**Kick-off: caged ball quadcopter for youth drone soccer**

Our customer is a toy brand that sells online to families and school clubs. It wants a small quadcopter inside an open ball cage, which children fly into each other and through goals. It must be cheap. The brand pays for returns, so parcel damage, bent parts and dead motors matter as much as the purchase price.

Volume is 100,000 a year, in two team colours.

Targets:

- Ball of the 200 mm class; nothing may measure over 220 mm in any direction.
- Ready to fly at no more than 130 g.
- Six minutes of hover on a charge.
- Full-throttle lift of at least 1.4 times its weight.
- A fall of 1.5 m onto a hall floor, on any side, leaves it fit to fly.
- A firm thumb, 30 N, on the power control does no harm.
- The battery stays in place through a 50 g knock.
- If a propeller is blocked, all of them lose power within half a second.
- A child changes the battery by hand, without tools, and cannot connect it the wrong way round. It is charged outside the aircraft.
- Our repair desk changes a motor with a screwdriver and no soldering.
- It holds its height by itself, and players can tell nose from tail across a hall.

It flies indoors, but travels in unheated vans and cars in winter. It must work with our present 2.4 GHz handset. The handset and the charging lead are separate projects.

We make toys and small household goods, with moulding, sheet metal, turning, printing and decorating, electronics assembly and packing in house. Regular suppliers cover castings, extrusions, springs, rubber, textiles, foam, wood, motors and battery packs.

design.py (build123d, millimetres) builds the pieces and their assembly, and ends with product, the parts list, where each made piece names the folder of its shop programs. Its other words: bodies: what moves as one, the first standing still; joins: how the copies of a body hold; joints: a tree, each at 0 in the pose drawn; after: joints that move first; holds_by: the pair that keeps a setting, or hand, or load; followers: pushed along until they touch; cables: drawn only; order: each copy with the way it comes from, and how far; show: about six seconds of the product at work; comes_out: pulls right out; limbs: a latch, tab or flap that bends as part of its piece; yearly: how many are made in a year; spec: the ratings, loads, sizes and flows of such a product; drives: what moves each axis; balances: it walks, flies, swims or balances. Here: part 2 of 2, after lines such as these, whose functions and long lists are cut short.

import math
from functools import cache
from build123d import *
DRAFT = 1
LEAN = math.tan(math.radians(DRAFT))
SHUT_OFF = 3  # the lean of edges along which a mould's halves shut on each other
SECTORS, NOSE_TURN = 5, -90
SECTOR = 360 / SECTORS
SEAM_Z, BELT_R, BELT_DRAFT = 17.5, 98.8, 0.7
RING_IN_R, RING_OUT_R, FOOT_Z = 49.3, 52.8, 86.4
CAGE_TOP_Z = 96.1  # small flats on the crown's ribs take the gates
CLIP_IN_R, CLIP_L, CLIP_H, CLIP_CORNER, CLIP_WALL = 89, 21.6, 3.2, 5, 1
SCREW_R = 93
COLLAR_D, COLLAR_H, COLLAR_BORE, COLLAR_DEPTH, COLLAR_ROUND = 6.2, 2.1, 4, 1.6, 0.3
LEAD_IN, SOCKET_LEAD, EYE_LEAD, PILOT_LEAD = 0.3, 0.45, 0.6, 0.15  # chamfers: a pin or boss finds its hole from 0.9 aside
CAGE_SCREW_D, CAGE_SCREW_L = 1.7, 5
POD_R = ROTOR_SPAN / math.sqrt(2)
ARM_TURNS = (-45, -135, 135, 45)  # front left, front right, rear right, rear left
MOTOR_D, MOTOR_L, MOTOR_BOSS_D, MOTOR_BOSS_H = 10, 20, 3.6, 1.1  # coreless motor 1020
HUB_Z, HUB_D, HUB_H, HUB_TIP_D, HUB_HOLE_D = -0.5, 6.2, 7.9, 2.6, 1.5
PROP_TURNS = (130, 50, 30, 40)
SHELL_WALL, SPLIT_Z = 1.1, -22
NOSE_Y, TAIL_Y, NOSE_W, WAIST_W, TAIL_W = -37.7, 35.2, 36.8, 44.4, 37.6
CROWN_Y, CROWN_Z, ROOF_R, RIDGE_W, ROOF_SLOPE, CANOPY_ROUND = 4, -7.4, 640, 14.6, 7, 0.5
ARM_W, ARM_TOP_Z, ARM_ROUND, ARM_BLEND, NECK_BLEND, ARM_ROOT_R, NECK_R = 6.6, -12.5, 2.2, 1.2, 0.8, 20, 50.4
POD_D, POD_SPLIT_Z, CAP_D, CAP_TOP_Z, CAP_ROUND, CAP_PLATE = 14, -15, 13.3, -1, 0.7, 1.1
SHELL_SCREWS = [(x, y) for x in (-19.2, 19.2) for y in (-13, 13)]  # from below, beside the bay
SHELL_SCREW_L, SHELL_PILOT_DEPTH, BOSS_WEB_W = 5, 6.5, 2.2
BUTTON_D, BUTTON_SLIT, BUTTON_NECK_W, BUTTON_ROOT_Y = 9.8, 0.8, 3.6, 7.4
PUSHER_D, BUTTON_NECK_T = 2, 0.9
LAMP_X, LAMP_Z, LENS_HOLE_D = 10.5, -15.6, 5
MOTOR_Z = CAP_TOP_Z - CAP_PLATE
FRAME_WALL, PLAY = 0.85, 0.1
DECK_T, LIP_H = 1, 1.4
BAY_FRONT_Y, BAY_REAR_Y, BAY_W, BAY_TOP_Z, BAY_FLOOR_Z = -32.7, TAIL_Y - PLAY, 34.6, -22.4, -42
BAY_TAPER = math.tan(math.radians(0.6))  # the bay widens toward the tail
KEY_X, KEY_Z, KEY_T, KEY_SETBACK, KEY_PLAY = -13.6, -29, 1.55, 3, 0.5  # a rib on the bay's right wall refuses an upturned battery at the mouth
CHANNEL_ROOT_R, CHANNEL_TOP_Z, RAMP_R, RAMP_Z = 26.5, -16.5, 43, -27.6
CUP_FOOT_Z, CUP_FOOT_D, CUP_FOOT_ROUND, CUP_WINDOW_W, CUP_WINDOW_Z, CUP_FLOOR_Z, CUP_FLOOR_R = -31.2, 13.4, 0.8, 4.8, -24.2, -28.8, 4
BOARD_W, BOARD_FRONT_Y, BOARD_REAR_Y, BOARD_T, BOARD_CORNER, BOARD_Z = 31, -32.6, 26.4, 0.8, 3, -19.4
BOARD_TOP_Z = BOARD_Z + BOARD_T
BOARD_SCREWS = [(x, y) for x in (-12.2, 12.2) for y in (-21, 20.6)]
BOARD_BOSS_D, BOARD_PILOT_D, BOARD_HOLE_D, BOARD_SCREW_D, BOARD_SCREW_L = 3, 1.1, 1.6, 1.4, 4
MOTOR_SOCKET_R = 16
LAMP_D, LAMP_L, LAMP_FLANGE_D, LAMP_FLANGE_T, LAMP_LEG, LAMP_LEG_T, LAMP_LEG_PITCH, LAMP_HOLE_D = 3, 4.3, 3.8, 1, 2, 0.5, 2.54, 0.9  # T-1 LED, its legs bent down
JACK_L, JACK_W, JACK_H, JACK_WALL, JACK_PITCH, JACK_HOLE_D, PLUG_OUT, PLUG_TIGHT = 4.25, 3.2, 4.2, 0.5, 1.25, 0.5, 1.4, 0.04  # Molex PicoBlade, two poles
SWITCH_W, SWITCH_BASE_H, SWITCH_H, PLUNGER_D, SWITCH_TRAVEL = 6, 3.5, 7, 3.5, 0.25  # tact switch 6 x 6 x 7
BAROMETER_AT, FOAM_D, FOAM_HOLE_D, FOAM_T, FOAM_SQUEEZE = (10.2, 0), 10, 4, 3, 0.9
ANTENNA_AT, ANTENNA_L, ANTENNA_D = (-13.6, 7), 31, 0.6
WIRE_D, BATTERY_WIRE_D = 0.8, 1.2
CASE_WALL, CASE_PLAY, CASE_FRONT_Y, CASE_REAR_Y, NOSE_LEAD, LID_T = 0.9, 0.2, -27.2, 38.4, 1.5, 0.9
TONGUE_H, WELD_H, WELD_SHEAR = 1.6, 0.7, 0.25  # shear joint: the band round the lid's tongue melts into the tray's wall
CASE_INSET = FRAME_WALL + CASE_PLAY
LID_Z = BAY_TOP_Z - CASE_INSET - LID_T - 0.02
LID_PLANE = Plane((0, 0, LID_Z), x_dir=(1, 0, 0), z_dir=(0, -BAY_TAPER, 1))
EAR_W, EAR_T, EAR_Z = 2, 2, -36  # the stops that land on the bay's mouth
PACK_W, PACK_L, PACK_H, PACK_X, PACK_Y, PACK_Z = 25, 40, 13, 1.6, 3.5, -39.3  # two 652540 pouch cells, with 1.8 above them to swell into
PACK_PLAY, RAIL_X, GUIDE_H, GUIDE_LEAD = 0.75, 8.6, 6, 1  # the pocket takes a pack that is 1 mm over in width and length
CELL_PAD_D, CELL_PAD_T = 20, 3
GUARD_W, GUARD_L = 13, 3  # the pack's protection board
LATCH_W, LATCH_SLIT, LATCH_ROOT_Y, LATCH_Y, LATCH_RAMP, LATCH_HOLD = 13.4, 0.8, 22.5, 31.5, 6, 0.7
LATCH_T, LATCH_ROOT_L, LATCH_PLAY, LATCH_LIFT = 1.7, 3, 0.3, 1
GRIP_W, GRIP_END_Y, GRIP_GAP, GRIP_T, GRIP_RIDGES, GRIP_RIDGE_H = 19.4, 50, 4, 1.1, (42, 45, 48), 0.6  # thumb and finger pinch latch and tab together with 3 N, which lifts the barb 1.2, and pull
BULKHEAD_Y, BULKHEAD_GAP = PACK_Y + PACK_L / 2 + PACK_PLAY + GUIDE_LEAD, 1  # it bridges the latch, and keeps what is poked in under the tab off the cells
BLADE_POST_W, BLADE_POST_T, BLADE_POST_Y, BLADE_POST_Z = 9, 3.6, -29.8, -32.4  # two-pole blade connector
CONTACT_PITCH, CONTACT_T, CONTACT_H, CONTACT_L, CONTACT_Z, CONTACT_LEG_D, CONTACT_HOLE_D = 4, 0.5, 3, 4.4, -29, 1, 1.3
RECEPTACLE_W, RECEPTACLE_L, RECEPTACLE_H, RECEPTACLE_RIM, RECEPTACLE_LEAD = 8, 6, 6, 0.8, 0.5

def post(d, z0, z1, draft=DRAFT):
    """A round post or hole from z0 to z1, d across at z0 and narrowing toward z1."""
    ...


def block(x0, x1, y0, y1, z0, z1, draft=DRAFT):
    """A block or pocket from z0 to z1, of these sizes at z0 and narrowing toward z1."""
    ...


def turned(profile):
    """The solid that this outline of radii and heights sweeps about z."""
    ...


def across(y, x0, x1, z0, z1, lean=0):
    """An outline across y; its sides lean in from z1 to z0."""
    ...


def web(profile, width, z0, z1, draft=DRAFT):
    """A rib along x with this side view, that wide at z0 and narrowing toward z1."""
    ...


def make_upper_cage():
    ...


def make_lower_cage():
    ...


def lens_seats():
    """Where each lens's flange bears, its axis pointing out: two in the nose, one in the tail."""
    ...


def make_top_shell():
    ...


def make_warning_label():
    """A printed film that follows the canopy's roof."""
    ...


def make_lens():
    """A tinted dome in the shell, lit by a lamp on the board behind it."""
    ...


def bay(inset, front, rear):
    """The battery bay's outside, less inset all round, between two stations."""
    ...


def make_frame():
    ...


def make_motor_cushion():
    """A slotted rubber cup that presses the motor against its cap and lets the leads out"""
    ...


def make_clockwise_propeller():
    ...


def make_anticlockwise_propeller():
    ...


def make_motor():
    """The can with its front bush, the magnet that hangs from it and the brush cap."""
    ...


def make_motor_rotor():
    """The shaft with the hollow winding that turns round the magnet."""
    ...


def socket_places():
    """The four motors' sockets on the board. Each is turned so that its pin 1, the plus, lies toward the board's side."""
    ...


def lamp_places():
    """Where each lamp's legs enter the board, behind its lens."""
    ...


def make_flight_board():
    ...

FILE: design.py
def make_socket():
    with BuildPart() as socket:
        add(block(-JACK_L / 2, JACK_L / 2, -JACK_W / 2, JACK_W / 2, 0, JACK_H, 0))
        add(block(JACK_WALL - JACK_L / 2, JACK_L / 2 - JACK_WALL, JACK_WALL - JACK_W / 2, JACK_W / 2 - JACK_WALL, 1, JACK_H, 0), mode=Mode.SUBTRACT)
        add(block(-0.5, 0.5, 0, JACK_W / 2, 1, JACK_H, 0), mode=Mode.SUBTRACT)  # keyway
        with GridLocations(JACK_PITCH, 0, 2, 1):
            add(post(JACK_HOLE_D - 0.15, 0, -2 * BOARD_T, 0))
    return socket.part


def make_plug():
    with BuildPart() as plug:
        half_l, half_w = JACK_L / 2 - JACK_WALL + PLUG_TIGHT / 2, JACK_W / 2 - JACK_WALL + PLUG_TIGHT / 2
        add(block(-half_l, half_l, -half_w, half_w, 1, JACK_H + PLUG_OUT, 0))
        add(block(-0.45, 0.45, 0, JACK_W / 2, 1, JACK_H + PLUG_OUT, 0))  # key
    return plug.part


def make_switch():
    with BuildPart() as switch:
        add(block(-SWITCH_W / 2, SWITCH_W / 2, -SWITCH_W / 2, SWITCH_W / 2, 0, SWITCH_BASE_H, 0))
        add(post(PLUNGER_D + 0.06, SWITCH_BASE_H, 1 - SWITCH_TRAVEL, 0), mode=Mode.SUBTRACT)
    return switch.part


def make_switch_plunger():
    with BuildPart() as plunger:
        add(post(PLUNGER_D, 1, SWITCH_H, 0))
    return plunger.part


def make_barometer_foam():
    """A ring of open-cell foam stuck round the barometer. Its vent stays bare, and breathes through the ring."""
    with BuildPart() as foam:
        with BuildSketch():
            Circle(FOAM_D / 2)
            Circle(FOAM_HOLE_D / 2, mode=Mode.SUBTRACT)
        extrude(amount=FOAM_T)
    return foam.part


def make_lamp():
    """It stands on the board and shines along +y."""
    high, leg = LAMP_Z - BOARD_TOP_Z, LAMP_LEG_T / 2
    with BuildPart() as lamp:
        with BuildSketch(Plane.XZ.offset(-LAMP_LEG)), Locations((0, high)):
            Circle(LAMP_FLANGE_D / 2)
        extrude(amount=-LAMP_FLANGE_T)
        with BuildSketch(Plane.XZ.offset(-LAMP_LEG)), Locations((0, high)):
            Circle(LAMP_D / 2)
        extrude(amount=-LAMP_FLANGE_T - LAMP_L)
        fillet(lamp.edges().group_by(Axis.Y)[-1], LAMP_D / 2 - 0.2)
        with GridLocations(LAMP_LEG_PITCH, 0, 2, 1):
            add(block(-leg, leg, -leg, LAMP_LEG, high - leg, high + leg, 0))
            add(block(-leg, leg, -leg, leg, high, -2 * BOARD_T, 0))
    return lamp.part


def contacts(grow):
    """The two blades of the battery connector."""
    start = BLADE_POST_Y + BLADE_POST_T / 2
    return [block(x - CONTACT_T / 2 - grow, x + CONTACT_T / 2 + grow, start, start + CONTACT_L + 8 * grow, CONTACT_Z - CONTACT_H / 2 - 4 * grow, CONTACT_Z + CONTACT_H / 2 + 4 * grow, 0)
            for x in (-CONTACT_PITCH / 2, CONTACT_PITCH / 2)]


def make_blade_connector():
    with BuildPart() as connector:
        add(block(-BLADE_POST_W / 2, BLADE_POST_W / 2, BLADE_POST_Y - BLADE_POST_T / 2, BLADE_POST_Y + BLADE_POST_T / 2, BLADE_POST_Z, BOARD_Z, 0))
        add(contacts(0))
        chamfer(connector.edges().filter_by(Axis.X).group_by(Axis.Y)[-1], RECEPTACLE_LEAD)
        with Locations((0, BLADE_POST_Y)), GridLocations(CONTACT_PITCH, 0, 2, 1):
            add(post(CONTACT_LEG_D, BOARD_Z, BOARD_TOP_Z + 1, 0))
    return connector.part


def make_battery_receptacle():
    """It sits in the notch of the tray's front wall, between its two rims."""
    front, low, top = BLADE_POST_Y + BLADE_POST_T / 2, CONTACT_Z - RECEPTACLE_H / 2, LID_Z + (CASE_FRONT_Y - 1) * BAY_TAPER
    with BuildPart() as receptacle:
        add(block(-RECEPTACLE_W / 2, RECEPTACLE_W / 2, front, front + RECEPTACLE_L, low, top, 0))
        for y0, y1 in ((front, CASE_FRONT_Y), (CASE_FRONT_Y + CASE_WALL + 0.2, front + RECEPTACLE_L)):
            add(block(-RECEPTACLE_W / 2 - RECEPTACLE_RIM, RECEPTACLE_W / 2 + RECEPTACLE_RIM, y0, y1, low, top, 0))
        add(contacts(0.03), mode=Mode.SUBTRACT)
        chamfer([edge for slot in receptacle.faces().sort_by(Axis.Y)[0].inner_wires() for edge in slot.edges()], RECEPTACLE_LEAD)
    return receptacle.part


def make_cell_pack():
    with BuildPart() as pack:
        Box(PACK_W, PACK_L, PACK_H, align=(Align.CENTER, Align.CENTER, Align.MIN))
        fillet(pack.edges().filter_by(Axis.Y), 1.5)
        add(block(-GUARD_W / 2, GUARD_W / 2, -PACK_L / 2 - GUARD_L, -PACK_L / 2, PACK_H / 2, PACK_H, 0))
    return pack.part


def rebate(wall):
    """What the case gives up to pass the bay's key. Inside, its edge is chamfered to lead the pack in."""
    def section(y):
        x, top, low = KEY_X + KEY_PLAY + wall - y * BAY_TAPER, KEY_Z + KEY_PLAY + wall - y * BAY_TAPER, BAY_FLOOR_Z - 1
        edge = [(x, top - 2 * wall / 3), (x - 2 * wall / 3, top)] if wall else [(x, top)]
        return Wire.make_polygon([(u, y, z) for u, z in ((-BAY_W, low), (x + (top - low) * LEAN, low), *edge, (-BAY_W, top))])

    return Solid.make_loft([section(BAY_FRONT_Y), section(GRIP_END_Y)], ruled=True)


@cache
def case(wall=0):
    """The battery case's outside, or with wall its room: chamfered at the nose, and rebated for the bay's key."""
    with BuildPart() as solid:
        add(bay(CASE_INSET + wall, CASE_FRONT_Y + wall, CASE_REAR_Y - wall))
        nose = solid.faces().sort_by(Axis.Y)[0].edges().sort_by(Axis.Z)
        chamfer(nose[:-1] if wall else nose, NOSE_LEAD - 0.6 * wall)
        add(rebate(wall), mode=Mode.SUBTRACT)
    return solid.part


def case_floor(y):
    return BAY_FLOOR_Z - y * BAY_TAPER + CASE_INSET


def grip_top():
    return case_floor(GRIP_END_Y) + LATCH_T + GRIP_GAP + GRIP_T


def ridge(y, z, way):
    """The side view of a ridge for a fingertip, standing on z."""
    return [(y - GRIP_RIDGE_H, z), (y - GRIP_RIDGE_H / 2, z + way * GRIP_RIDGE_H), (y + GRIP_RIDGE_H / 2, z + way * GRIP_RIDGE_H), (y + GRIP_RIDGE_H, z)]


def grip_tab():
    """The thumb's tab on the tail, with a gusset on each side. It also stops the latch before a finger can overbend it."""
    top, root = grip_top(), CASE_REAR_Y - CASE_WALL
    ridges = [point for y in GRIP_RIDGES[::-1] for point in ridge(y, top, 1)[::-1]]
    with BuildPart() as tab:
        with BuildSketch(Plane.YZ):
            Polygon((root, case_floor(root)), (CASE_REAR_Y, case_floor(CASE_REAR_Y)), (GRIP_END_Y, top - GRIP_T), (GRIP_END_Y, top), *ridges,
                    (CASE_REAR_Y + 0.2, top), (CASE_REAR_Y, SPLIT_Z), (root, SPLIT_Z), align=None)
        extrude(amount=GRIP_W, both=True)
        add(block(-GRIP_W / 2, GRIP_W / 2, 0, 2 * GRIP_END_Y, SPLIT_Z, BAY_FLOOR_Z, SHUT_OFF), mode=Mode.INTERSECT)
    return tab.part


def latch_way(above, end):
    """The latch's way out under the bulkhead, the tail wall and the tab, from that height above the case's underside."""
    start = BULKHEAD_Y - LEAD_IN

    def section(y):
        half = LATCH_W / 2 + LATCH_SLIT + (y - start) * BAY_TAPER
        top = case_floor(y) + LATCH_T + BULKHEAD_GAP if y == start else grip_top() - GRIP_T + (y - GRIP_END_Y) * BAY_TAPER
        return across(y, -half, half, case_floor(y) + above, top)

    return Solid.make_loft([section(y) for y in (start, CASE_REAR_Y - 2, end)], ruled=True)


def latch():
    """A tongue in the floor, rooted in a bar between the rails, with a ramped barb. It runs out behind the bay, where a finger lifts it."""
    under, over = lambda y: (y, case_floor(y)), lambda y: (y, case_floor(y) + LATCH_T)
    tip, start = case_floor(LATCH_Y) - CASE_PLAY - LATCH_HOLD, LATCH_ROOT_Y - LATCH_ROOT_L
    ridges = [point for y in GRIP_RIDGES for point in ridge(*under(y), -1)]
    with BuildPart() as tongue:
        with BuildSketch(Plane.YZ):
            Polygon(under(start), under(LATCH_Y - LATCH_RAMP), (LATCH_Y - 1.5, tip), (LATCH_Y, tip), under(LATCH_Y), *ridges,
                    under(GRIP_END_Y), over(GRIP_END_Y), over(start), align=None)
        extrude(amount=RAIL_X, both=True)
        for side in (-1, 1):
            add(block(side * LATCH_W / 2, side * BAY_W, LATCH_ROOT_Y + LATCH_SLIT, 2 * GRIP_END_Y, BAY_FLOOR_Z - 1, PACK_Z, 0), mode=Mode.SUBTRACT)
    return tongue.part


def pack_stop():
    """A rib that stands PACK_PLAY off the pack's end at x = 0, and slopes away above to lead the pack in."""
    top, thick, reach = PACK_Z + GUIDE_H, CASE_WALL + 0.3, PACK_PLAY + 2 * GUIDE_LEAD
    return web([(PACK_PLAY - 0.1, BAY_FLOOR_Z), (reach + 0.15, BAY_FLOOR_Z), (reach, top), (PACK_PLAY + GUIDE_LEAD, top), (PACK_PLAY, top - 3 * GUIDE_LEAD)], thick, BAY_FLOOR_Z, top + 1)


def make_battery_tray():
    rib = CASE_WALL / 2
    with BuildPart() as ribs:
        # two rails and a cross rib that the cells lie on, with a stop at each end; the walls hold them sideways
        add(block(-BAY_W / 2, BAY_W / 2, PACK_Y - rib, PACK_Y + rib, BAY_FLOOR_Z, PACK_Z))
        for x in (-RAIL_X, RAIL_X):
            add(block(x - rib, x + rib, PACK_Y - PACK_L / 2 - 2, PACK_Y + PACK_L / 2 + 2, BAY_FLOOR_Z, PACK_Z))
            with Locations((x, PACK_Y)), PolarLocations(PACK_L / 2, 2, 90):
                add(pack_stop())
        add(block(-RAIL_X, RAIL_X, BULKHEAD_Y, BULKHEAD_Y + CASE_WALL, PACK_Z + GUIDE_H + GUIDE_LEAD, BAY_FLOOR_Z, -DRAFT / 2))
        add(case(CASE_WALL / 2), mode=Mode.INTERSECT)
    with BuildPart() as tray:
        add(case())
        for side in (-1, 1):  # the ears behind the bay
            add(block(side * PACK_W / 2, side * (BAY_W / 2 + EAR_W), BAY_REAR_Y, BAY_REAR_Y + EAR_T, SPLIT_Z, EAR_Z))
        add(grip_tab())
        add(case(CASE_WALL), mode=Mode.SUBTRACT)
        split(bisect_by=LID_PLANE, keep=Keep.BOTTOM)
        add(ribs.part)
        add(receptacle_notch(), mode=Mode.SUBTRACT)
        add(latch_way(-1, GRIP_END_Y + 1), mode=Mode.SUBTRACT)
        add(latch())
        with BuildSketch(Plane.XY.offset(PACK_Z)), Locations((0, (LATCH_ROOT_Y + CASE_REAR_Y) / 2)), GridLocations(LATCH_W + LATCH_SLIT, 0, 2, 1):
            SlotOverall(CASE_REAR_Y - LATCH_ROOT_Y, LATCH_SLIT, rotation=90)
        extrude(amount=BAY_FLOOR_Z - PACK_Z, mode=Mode.SUBTRACT)
    return tray.part


def receptacle_notch():
    half = RECEPTACLE_W / 2 + PLAY / 2
    return block(-half, half, CASE_FRONT_Y - 1, CASE_FRONT_Y + 2, CONTACT_Z - RECEPTACLE_H / 2, SPLIT_Z, -SHUT_OFF)


def make_battery_lid():
    """Its tongue runs inside both sides and the tail of the tray. The tip locates the lid, and the band above it is welded."""
    start, wall, end = CASE_FRONT_Y + 2 * NOSE_LEAD, CASE_INSET + CASE_WALL, CASE_REAR_Y - CASE_WALL
    half = lambda y: BAY_W / 2 + y * BAY_TAPER - wall - (SPLIT_Z - LID_Z) * LEAN + WELD_SHEAR
    with BuildPart() as tongue:
        with BuildSketch(LID_PLANE.offset(-WELD_H)) as band:
            Polygon(*[(side * half(y), y) for side, y in ((1, start), (1, end + WELD_SHEAR), (-1, end + WELD_SHEAR), (-1, start))], align=None)
        extrude(amount=WELD_H + LID_T / 2)
        extrude(band.sketch, amount=-2 * WELD_SHEAR, taper=45)
        add(bay(wall + PLAY / 2, start + LEAD_IN, end - PLAY / 2).moved(Pos(0, 0, LID_T / 2)))
        add(bay(wall + FRAME_WALL, CASE_FRONT_Y, end - FRAME_WALL).moved(Pos(0, 0, 2 * LID_T)), mode=Mode.SUBTRACT)
        split(bisect_by=LID_PLANE.offset(-TONGUE_H))
    with BuildPart() as lid:
        add(case())
        split(bisect_by=LID_PLANE)
        split(bisect_by=Plane.XZ.offset(-CASE_FRONT_Y - NOSE_LEAD + LID_T - LEAD_IN), keep=Keep.BOTTOM)
        add(tongue.part)
    return lid.part


def make_cell_pad():
    """Foam that the lid squeezes by a third; it holds the cells down and lets them swell."""
    with BuildPart() as pad:
        with BuildSketch():
            Circle(CELL_PAD_D / 2)
        extrude(amount=CELL_PAD_T)
    return pad.part


def tapping_screw(d, length):
    """A pan-head thread-forming screw with a cross recess."""
    head, high = round(1.9 * d, 1), 0.83 * d
    with BuildPart() as screw:
        add(turned([(0, -length), (0.15, -length), (d / 2, 0.8 * d - length), (d / 2, 0), (head / 2, 0), (head / 2, 0.58 * high), (0.35 * head, high), (0, high)]))
        with PolarLocations(0, 2, 0, 180):
            add(web([(-0.28 * head, high), (-0.1 * head, 0.3 * high), (0.1 * head, 0.3 * high), (0.28 * head, high)], 0.25 * d, high, 0), mode=Mode.SUBTRACT)
    return screw.part


def make_cage_screw():
    return tapping_screw(CAGE_SCREW_D, CAGE_SCREW_L)


def make_board_screw():
    return tapping_screw(BOARD_SCREW_D, BOARD_SCREW_L)


def make_shell_screw():
    return tapping_screw(BOARD_SCREW_D, SHELL_SCREW_L)


# ---------------------------------------------------------------- assembly

CENTRE = Pos(0, 0, FOOT_Z)
UPPER, LOWER = CENTRE * Rot(0, 0, -NOSE_TURN), CENTRE * Rot(180, 0, 0) * Rot(0, 0, -NOSE_TURN)
ON_BOARD = CENTRE * Pos(0, 0, BOARD_TOP_Z)
ARMS = [CENTRE * Rot(0, 0, turn) for turn in ARM_TURNS]
PODS = [place * Pos(POD_R, 0) for place in ARMS]
HUBS = [Pos(pod.position + (0, 0, HUB_Z)) * Rot(0, 0, turn) for pod, turn in zip(PODS, PROP_TURNS)]
SCREW_SEATS = [Rot(0, 0, (k + 0.5) * SECTOR) * Pos(SCREW_R, 0, CLIP_H - SEAM_Z + COLLAR_H - COLLAR_DEPTH) for k in range(SECTORS)]

if __name__ == "__main__":
    motor, rotor, cushion, lamp, lens = make_motor(), make_motor_rotor(), make_motor_cushion(), make_lamp(), make_lens()
    clockwise, anticlockwise = make_clockwise_propeller(), make_anticlockwise_propeller()
    socket, plug, cage_screw, board_screw, shell_screw = make_socket(), make_plug(), make_cage_screw(), make_board_screw(), make_shell_screw()
    assembly = Compound(children=[
        LOWER * make_lower_cage(),  # Lower cage-1
        UPPER * make_upper_cage(),  # Upper cage-1
        *[half * seat * cage_screw for half in (UPPER, LOWER) for seat in SCREW_SEATS],  # Cage screw
        CENTRE * make_frame(),  # Frame-1
        CENTRE * make_top_shell(),  # Top shell-1
        *[CENTRE * Pos(x, y, SPLIT_Z - DECK_T) * Rot(180, 0, 0) * shell_screw for x, y in SHELL_SCREWS],  # Shell screw
        *[CENTRE * seat * lens for seat in lens_seats()[:2]],  # Nose lens
        CENTRE * lens_seats()[2] * lens,  # Tail lens-1
        CENTRE * make_warning_label(),  # Warning label-1
        *[pod * Pos(0, 0, CUP_FLOOR_Z) * cushion for pod in PODS],  # Motor cushion
        *[pod * Pos(0, 0, MOTOR_Z) * motor for pod in PODS],  # Motor
        *[pod * Pos(0, 0, MOTOR_Z) * rotor for pod in PODS],  # Motor rotor
        *[hub * clockwise for hub in HUBS[0::2]],  # Clockwise propeller
        *[hub * anticlockwise for hub in HUBS[1::2]],  # Anticlockwise propeller
        CENTRE * Pos(0, 0, BOARD_Z) * make_flight_board(),  # Flight board-1
        *[ON_BOARD * Pos(x, y) * board_screw for x, y in BOARD_SCREWS],  # Board screw
        *[ON_BOARD * place * socket for place in socket_places()],  # Socket
        *[ON_BOARD * place * plug for place in socket_places()],  # Plug
        ON_BOARD * make_switch(),  # Switch-1
        ON_BOARD * make_switch_plunger(),  # Switch plunger-1
        ON_BOARD * Pos(*BAROMETER_AT) * make_barometer_foam(),  # Barometer foam-1
        CENTRE * make_blade_connector(),  # Blade connector-1
        *[ON_BOARD * place * lamp for place in lamp_places()[:2]],  # Nose lamp
        ON_BOARD * lamp_places()[2] * lamp,  # Tail lamp-1
        CENTRE * make_battery_tray(),  # Battery tray-1
        CENTRE * make_battery_lid(),  # Battery lid-1
        CENTRE * Pos(PACK_X, PACK_Y, PACK_Z) * make_cell_pack(),  # Cell pack-1
        CENTRE * make_battery_receptacle(),  # Battery receptacle-1
        CENTRE * Pos(PACK_X, PACK_Y, PACK_Z + PACK_H) * make_cell_pad(),  # Cell pad-1
    ])

BLUE, WHITE = "#1b55cf plastic", "#f1f2f5 plastic"
MOTOR, SWITCH = "coreless DC motor 1020, 10 x 20 mm, 7.4 V 12 W, 1 mm shaft", "tact switch 6 x 6 x 7, 2.6 N, 12 V 50 mA"
ROTORS = ("front left", "front right", "rear right", "rear left")
PROPELLERS = ("Clockwise propeller-1", "Anticlockwise propeller-1", "Clockwise propeller-2", "Anticlockwise propeller-2")
BATTERY = ["Battery tray-1", "Battery lid-1", "Cell pack-1", "Cell pad-1", "Battery receptacle-1"]
LAMPS, LENSES = ["Nose lamp-1", "Nose lamp-2", "Tail lamp-1"], ["Nose lens-1", "Nose lens-2", "Tail lens-1"]
# Arms and cage in the wake take 11% of the thrust. A rotor hovers with 34 gf at 22,000 rpm and 0.00185 N m, and gives 55 gf at peak (1.7 A): 1.6 times the weight, net.
ROTOR_RPM, ROTOR_RATED, ROTOR_PEAK = 28500, 0.0019, 0.003  # N m
BUTTON_SWING = math.degrees(SWITCH_TRAVEL / (BUTTON_ROOT_Y + PUSHER_D / 2))
LATCH_SWING = math.degrees(LATCH_LIFT / (LATCH_Y - LATCH_ROOT_Y))
UP, DOWN = [0, 0, 1], [0, 0, -1]
PLUG_TOP_Z = BOARD_TOP_Z + JACK_H + PLUG_OUT
BEND = 3  # radius of the leads' bends
BATTERY_BEND, BATTERY_DROP = 3 * BATTERY_WIRE_D, 2  # the loop of a battery lead: its radius, and its straight run under the protection board


def at(x, y, z):
    return [x, y, z + FOOT_Z]


def copies(name, count, first=1):
    return [f"{name}-{k}" for k in range(first, first + count)]


def lead(colour, points, place=CENTRE, d=WIRE_D, body="airframe"):
    """A wire through these points and directions of place."""
    turn = Location((0, 0, 0), place.orientation)
    return {"d": d, "finish": f"{colour} plastic", "through": [[body, list((place * Pos(p)).position), list((turn * Pos(Vector(way).normalized())).position)] for p, way in points]}


def motor_lead(place, side, colour):
    """Out of the motor's foot, through the cup's slot, up the ramp, along the arm and over into its plug."""
    y, foot, floor = side * JACK_PITCH / 2, MOTOR_Z - MOTOR_L, SPLIT_Z + DECK_T
    return lead(colour, [((POD_R, y, foot), DOWN), ((POD_R - BEND, y, foot - BEND), (-1, 0, 0)), ((NECK_R + 2, y, foot - BEND + 0.9), (-1, 0, 0.4)), ((RAMP_R, y, floor + 1.2), (-1, 0, 0.35)),
                         ((CHANNEL_ROOT_R + 2, y, floor + 2.2), (-1, 0, 0.2)), ((MOTOR_SOCKET_R + 2.2 * BEND, y, PLUG_TOP_Z - 1), (-0.45, 0, 1)),
                         ((MOTOR_SOCKET_R + BEND, y, PLUG_TOP_Z + BEND), (-1, 0, 0)), ((MOTOR_SOCKET_R, y, PLUG_TOP_Z), DOWN)], place)

def battery_lead(side, colour):
    """Down from the protection board and up into the receptacle: the slack loop lets the pack shift in its pocket."""
    x, rear, guard = side * CONTACT_PITCH / 2, PACK_Y - PACK_L / 2 - BATTERY_WIRE_D, PACK_Z + PACK_H / 2
    front, knee = rear - 2 * BATTERY_BEND, guard - BATTERY_DROP
    return lead(colour, [((x, rear, guard), DOWN), ((x, rear, knee), DOWN), ((x, rear - BATTERY_BEND, knee - BATTERY_BEND), (0, -1, 0)),
                         ((x, front, knee), UP), ((x, front, CONTACT_Z - RECEPTACLE_H / 2), UP)], d=BATTERY_WIRE_D, body="battery")


def antenna():
    """A quarter-wave wire that rises from the board and lies across it under the roof."""
    (x, y), rise = ANTENNA_AT, 8
    return lead("white", [((x, y, BOARD_TOP_Z), UP), ((x, y, BOARD_TOP_Z + rise - BEND), UP), ((x + BEND, y, BOARD_TOP_Z + rise), (1, 0, 0)),
                          ((x + ANTENNA_L - rise + 1, y, BOARD_TOP_Z + rise), (1, 0, 0))], d=ANTENNA_D)


product = {
    "name": "Caged ball quadcopter",
    "yearly": 100000,
    "pieces": {
        "Lower cage": {"folder": "lower_cage", "material": "PP", "finish": BLUE},  # impact copolymer of PP, ductile in the cold
        "Upper cage": {"folder": "upper_cage", "material": "PP", "finish": BLUE},  # impact copolymer of PP
        "Frame": {"folder": "frame", "material": "PP", "finish": WHITE},  # impact copolymer of PP
        "Top shell": {"folder": "top_shell", "material": "ABS", "finish": WHITE},
        "Nose lens": {"folder": "lens", "material": "SAN", "finish": "#22d8ff plastic"},
        "Tail lens": {"folder": "lens", "material": "SAN", "finish": "#5df08c plastic"},
        "Warning label": {"folder": "warning_label", "material": "PET", "finish": "#ffd21f plastic"},  # printed in black: "WARNING Keep hands and hair out until the rotors stand still"
        "Clockwise propeller": {"folder": "clockwise_propeller", "material": "PP", "finish": "#d8181c plastic"},
        "Anticlockwise propeller": {"folder": "anticlockwise_propeller", "material": "PP", "finish": "black plastic"},
        "Motor cushion": {"folder": "motor_cushion", "material": "silicone", "finish": "#8d9094 plastic"},
        "Battery tray": {"folder": "battery_tray", "material": "PP", "finish": WHITE},  # impact copolymer of PP
        "Battery lid": {"folder": "battery_lid", "material": "PP", "finish": WHITE},  # impact copolymer of PP, as the tray that it is welded to
        "Flight board": {"folder": "flight_board", "material": "FR4", "finish": "green plastic"},
        "Barometer foam": {"folder": "barometer_foam", "material": "foam", "finish": "black plastic"},
        "Cell pad": {"folder": "cell_pad", "material": "foam", "finish": "black plastic"},
        "Motor": {"bought": MOTOR, "material": "steel", "finish": "chrome", "grams": 5.4},
        "Motor rotor": {"bought": MOTOR, "material": "steel", "finish": "chrome", "grams": 1.2},
        "Cell pack": {"bought": "lithium polymer battery pack 2S 7.4 V 450 mAh 25C with protection and balancing board and thermistor", "finish": "aluminium", "grams": 23},
        "Battery receptacle": {"bought": "battery blade connector, two poles, 4 mm pitch, 10 A, receptacle", "material": "PA6", "finish": "black plastic", "grams": 0.5},
        "Blade connector": {"bought": "battery blade connector, two poles, 4 mm pitch, 10 A, right-angle header", "material": "PA6", "finish": "black plastic", "grams": 0.7},
        "Socket": {"bought": "Molex PicoBlade 53047-0210 socket, two poles, 1.25 mm, 2.5 A", "material": "PA6", "finish": "#efe8d4 plastic", "grams": 0.06},
        "Plug": {"bought": "Molex PicoBlade 51021-0200 plug, two poles, 1.25 mm, 2.5 A", "material": "PA6", "finish": "white plastic", "grams": 0.04},
        "Switch": {"bought": SWITCH, "material": "PA6", "finish": "black plastic", "grams": 0.2},
        "Switch plunger": {"bought": SWITCH, "material": "PA6", "finish": "black plastic", "grams": 0.05},
        "Nose lamp": {"bought": "LED 3 mm, blue, 3 V 20 mA, right-angle legs", "finish": "#22d8ff plastic", "grams": 0.1},
        "Tail lamp": {"bought": "LED 3 mm, green, 3 V 20 mA, right-angle legs", "finish": "#5df08c plastic", "grams": 0.1},
        "Cage screw": {"bought": f"TAPPING {CAGE_SCREW_D}x{CAGE_SCREW_L}"},
        "Board screw": {"bought": f"TAPPING {BOARD_SCREW_D}x{BOARD_SCREW_L}"},
        "Shell screw": {"bought": f"TAPPING {BOARD_SCREW_D}x{SHELL_SCREW_L}"},
    },
    "bodies": {
        "airframe": ["Lower cage-1"],
        **{f"{name} rotor": [shaft, propeller] for name, shaft, propeller in zip(ROTORS, copies("Motor rotor", 4), PROPELLERS)},
        "battery": BATTERY,
        "plunger": ["Switch plunger-1"],
    },
    "joins": [
        ["Top shell-1", "Frame-1", "snap"],
        *[[propeller, shaft, "press"] for propeller, shaft in zip(PROPELLERS, copies("Motor rotor", 4))],
        *[[part, "Flight board-1", "solder"] for part in (*copies("Socket", 4), *LAMPS, "Switch-1", "Blade connector-1")],
        *[[plug, socket, "press"] for plug, socket in zip(copies("Plug", 4), copies("Socket", 4))],  # the bought pair's friction lock
        ["Barometer foam-1", "Flight board-1", "glue"],
        ["Cell pad-1", "Cell pack-1", "glue"],
        *[[lens, "Top shell-1", "glue"] for lens in LENSES],
        ["Warning label-1", "Top shell-1", "glue"],
        ["Battery lid-1", "Battery tray-1", "weld"],  # ultrasonic, on the shear joint round the lid's tongue
    ],
    "joints": [
        *[{"name": name, "type": "hinge", "on": "airframe", "moves": f"{name} rotor", "at": list(hub.position), "axis": axis} for name, hub, axis in zip(ROTORS, HUBS, (DOWN, UP) * 2)],
        {"name": "battery", "type": "slide", "on": "airframe", "moves": "battery", "at": at(0, 0, CONTACT_Z), "axis": [0, 1, 0], "range": [0, TAIL_Y - CASE_FRONT_Y],
         "comes_out": True, "after": {"battery latch": LATCH_SWING}, "holds_by": ["battery latch", "Frame-1"]},
        {"name": "switch", "type": "slide", "on": "airframe", "moves": "plunger", "at": at(0, 0, BOARD_TOP_Z), "axis": DOWN, "range": [0, SWITCH_TRAVEL]},
    ],
    "limbs": [
        # only the round tongue bends: the four corners of the roof that its box takes in stay still
        {"name": "power button", "of": "Top shell-1", "at": at(0, BUTTON_ROOT_Y, CROWN_Z - SHELL_WALL / 2), "axis": [1, 0, 0], "range": [0, BUTTON_SWING],
         "box": [[-BUTTON_D / 2 - PLAY, -BUTTON_D / 2 - PLAY, BOARD_TOP_Z], [BUTTON_D / 2 + PLAY, BUTTON_ROOT_Y - PLAY, CAP_TOP_Z]]},
        {"name": "battery latch", "of": "Battery tray-1", "at": at(0, LATCH_ROOT_Y, case_floor(LATCH_ROOT_Y) + LATCH_T / 2), "axis": [1, 0, 0], "range": [0, LATCH_SWING],
         "box": [[-LATCH_W / 2 - PLAY, LATCH_ROOT_Y + PLAY, BAY_FLOOR_Z - 1], [LATCH_W / 2 + PLAY, GRIP_END_Y + PLAY, PACK_Z]]},
    ],
    "followers": [{"joint": "switch", "between": ["Switch plunger-1", "power button"], "toward": -1}],
    "drives": [{"joint": name, "by": [motor, shaft], "rated": ROTOR_RATED, "peak": ROTOR_PEAK, "speed": 6 * ROTOR_RPM, "brake": False}
               for name, motor, shaft in zip(ROTORS, copies("Motor", 4), copies("Motor rotor", 4))],
    "balances": True,
    # Battery rail: 7.4 V, 6.8 A at full thrust (11 A allowed), from the pack's protection board by two 20 AWG leads, the blade connector J1 and the 10 A fuse F1; D7 guards against reversal.
    # Motors: each 1.7 A from the battery rail, by its own 5 A MOSFET (Q1 to Q4) and flyback diode, plug J2 to J5 and a 26 AWG pair in its arm; red and white are plus, on pin 1 of all four plugs.
    # Blocked rotor: the controller reads each motor's current on a shunt (R20 to R23), holds it under the plug's 2.5 A, and stops all four after 0.3 s at that limit.
    # Switched rail: 7.4 V, 0.1 A, through Q5, which the power button turns on and the controller holds; the lamps D8 to D10 stand on the board, and Q7 switches them.
    # Logic rail: 3.3 V, 40 mA, from regulator U5, for the controller, gyro, barometer and radio, all on the board.
    # Stop: on the handset's command the controller stops the motors; on the button it also lets Q5 go, and pull-downs then hold all four MOSFETs off.
    "cables": [
        *[motor_lead(place, side, colour) for place, pair in zip(ARMS, (("blue", "red"), ("white", "black")) * 2) for side, colour in zip((-1, 1), pair)],
        battery_lead(-1, "red"), battery_lead(1, "black"), antenna(),
    ],
    "order": [
        {"group": "battery", "steps": [
            {"put": ["Battery tray-1"]},
            {"put": ["Cell pack-1", "Battery receptacle-1"], "from": UP, "travel": 20},
            {"put": ["Cell pad-1"], "from": UP, "travel": 10},
            {"put": ["Battery lid-1"], "from": UP, "travel": 20}]},
        {"group": "board", "steps": [
            {"put": ["Flight board-1"]},
            {"put": ["Switch-1", "Switch plunger-1"], "from": UP, "travel": 10},
            {"put": copies("Socket", 4), "from": UP, "travel": 10},
            {"put": LAMPS, "from": UP, "travel": 10},
            {"put": ["Blade connector-1"], "from": DOWN, "travel": 10},
            {"put": ["Barometer foam-1"], "from": UP, "travel": 10}]},
        {"group": "top", "steps": [
            {"put": ["Top shell-1"]},
            {"put": LENSES[:2], "path": [[0, 6, 0], [0, 0, -12]]},
            {"put": LENSES[2:], "path": [[0, -6, 0], [0, 0, -12]]},
            {"put": ["Warning label-1"], "from": UP, "travel": 10}]},
        {"group": "aircraft", "steps": [
            {"put": ["Frame-1"]},
            {"put": copies("Motor cushion", 4), "from": UP, "travel": 20},
            *[{"put": [motor, shaft], "from": UP, "travel": 15} for motor, shaft in zip(copies("Motor", 4), copies("Motor rotor", 4))],
            {"put": ["@board"], "from": UP, "travel": 20},
            {"put": copies("Board screw", 4), "from": UP, "travel": 10},
            {"put": copies("Plug", 4), "from": UP, "travel": 8},
            {"put": ["@top"], "from": UP, "travel": 30},
            {"put": copies("Shell screw", 4), "from": DOWN, "travel": 25}]},
        {"put": ["Lower cage-1"]},
        {"put": ["@aircraft"], "from": UP, "travel": 70},
        *[{"put": [propeller], "path": [[0, 0, 6], [-hub.position.X / 5, -hub.position.Y / 5, 0], [0, 0, 30]]} for propeller, hub in zip(PROPELLERS, HUBS)],
        {"put": ["Upper cage-1"], "from": UP, "travel": 45},
        {"put": copies("Cage screw", SECTORS), "from": UP, "travel": 10},
        {"put": copies("Cage screw", SECTORS, SECTORS + 1), "from": DOWN, "travel": 10},
        {"put": ["@battery"], "from": [0, 1, 0], "travel": 130},
    ],
    "show": [
        {"move": {"power button": BUTTON_SWING}, "seconds": 0.4},
        {"move": {"power button": 0}, "light": True, "seconds": 0.4},
        {"move": {name: 720 for name in ROTORS}, "seconds": 1.5},
        {"move": {name: 5040 for name in ROTORS}, "seconds": 3.7, "steady": True},
    ],
    "spec": {
        "size": [2 * BELT_R, 2 * BELT_R, FOOT_Z + CAGE_TOP_Z],
        "grams": 116,
        # a firm thumb on the button, and the battery's weight in a 50 g knock
        "loads": [{"on": "Flight board-1", "newtons": 30, "way": DOWN, "at": at(0, 0, BOARD_TOP_Z)}, {"on": "Battery tray-1", "newtons": 15, "way": DOWN, "at": at(PACK_X, PACK_Y, PACK_Z)}],
        "volts": 7.4, "watts": 26, "run_hours": 0.1,  # in hover
    },
}
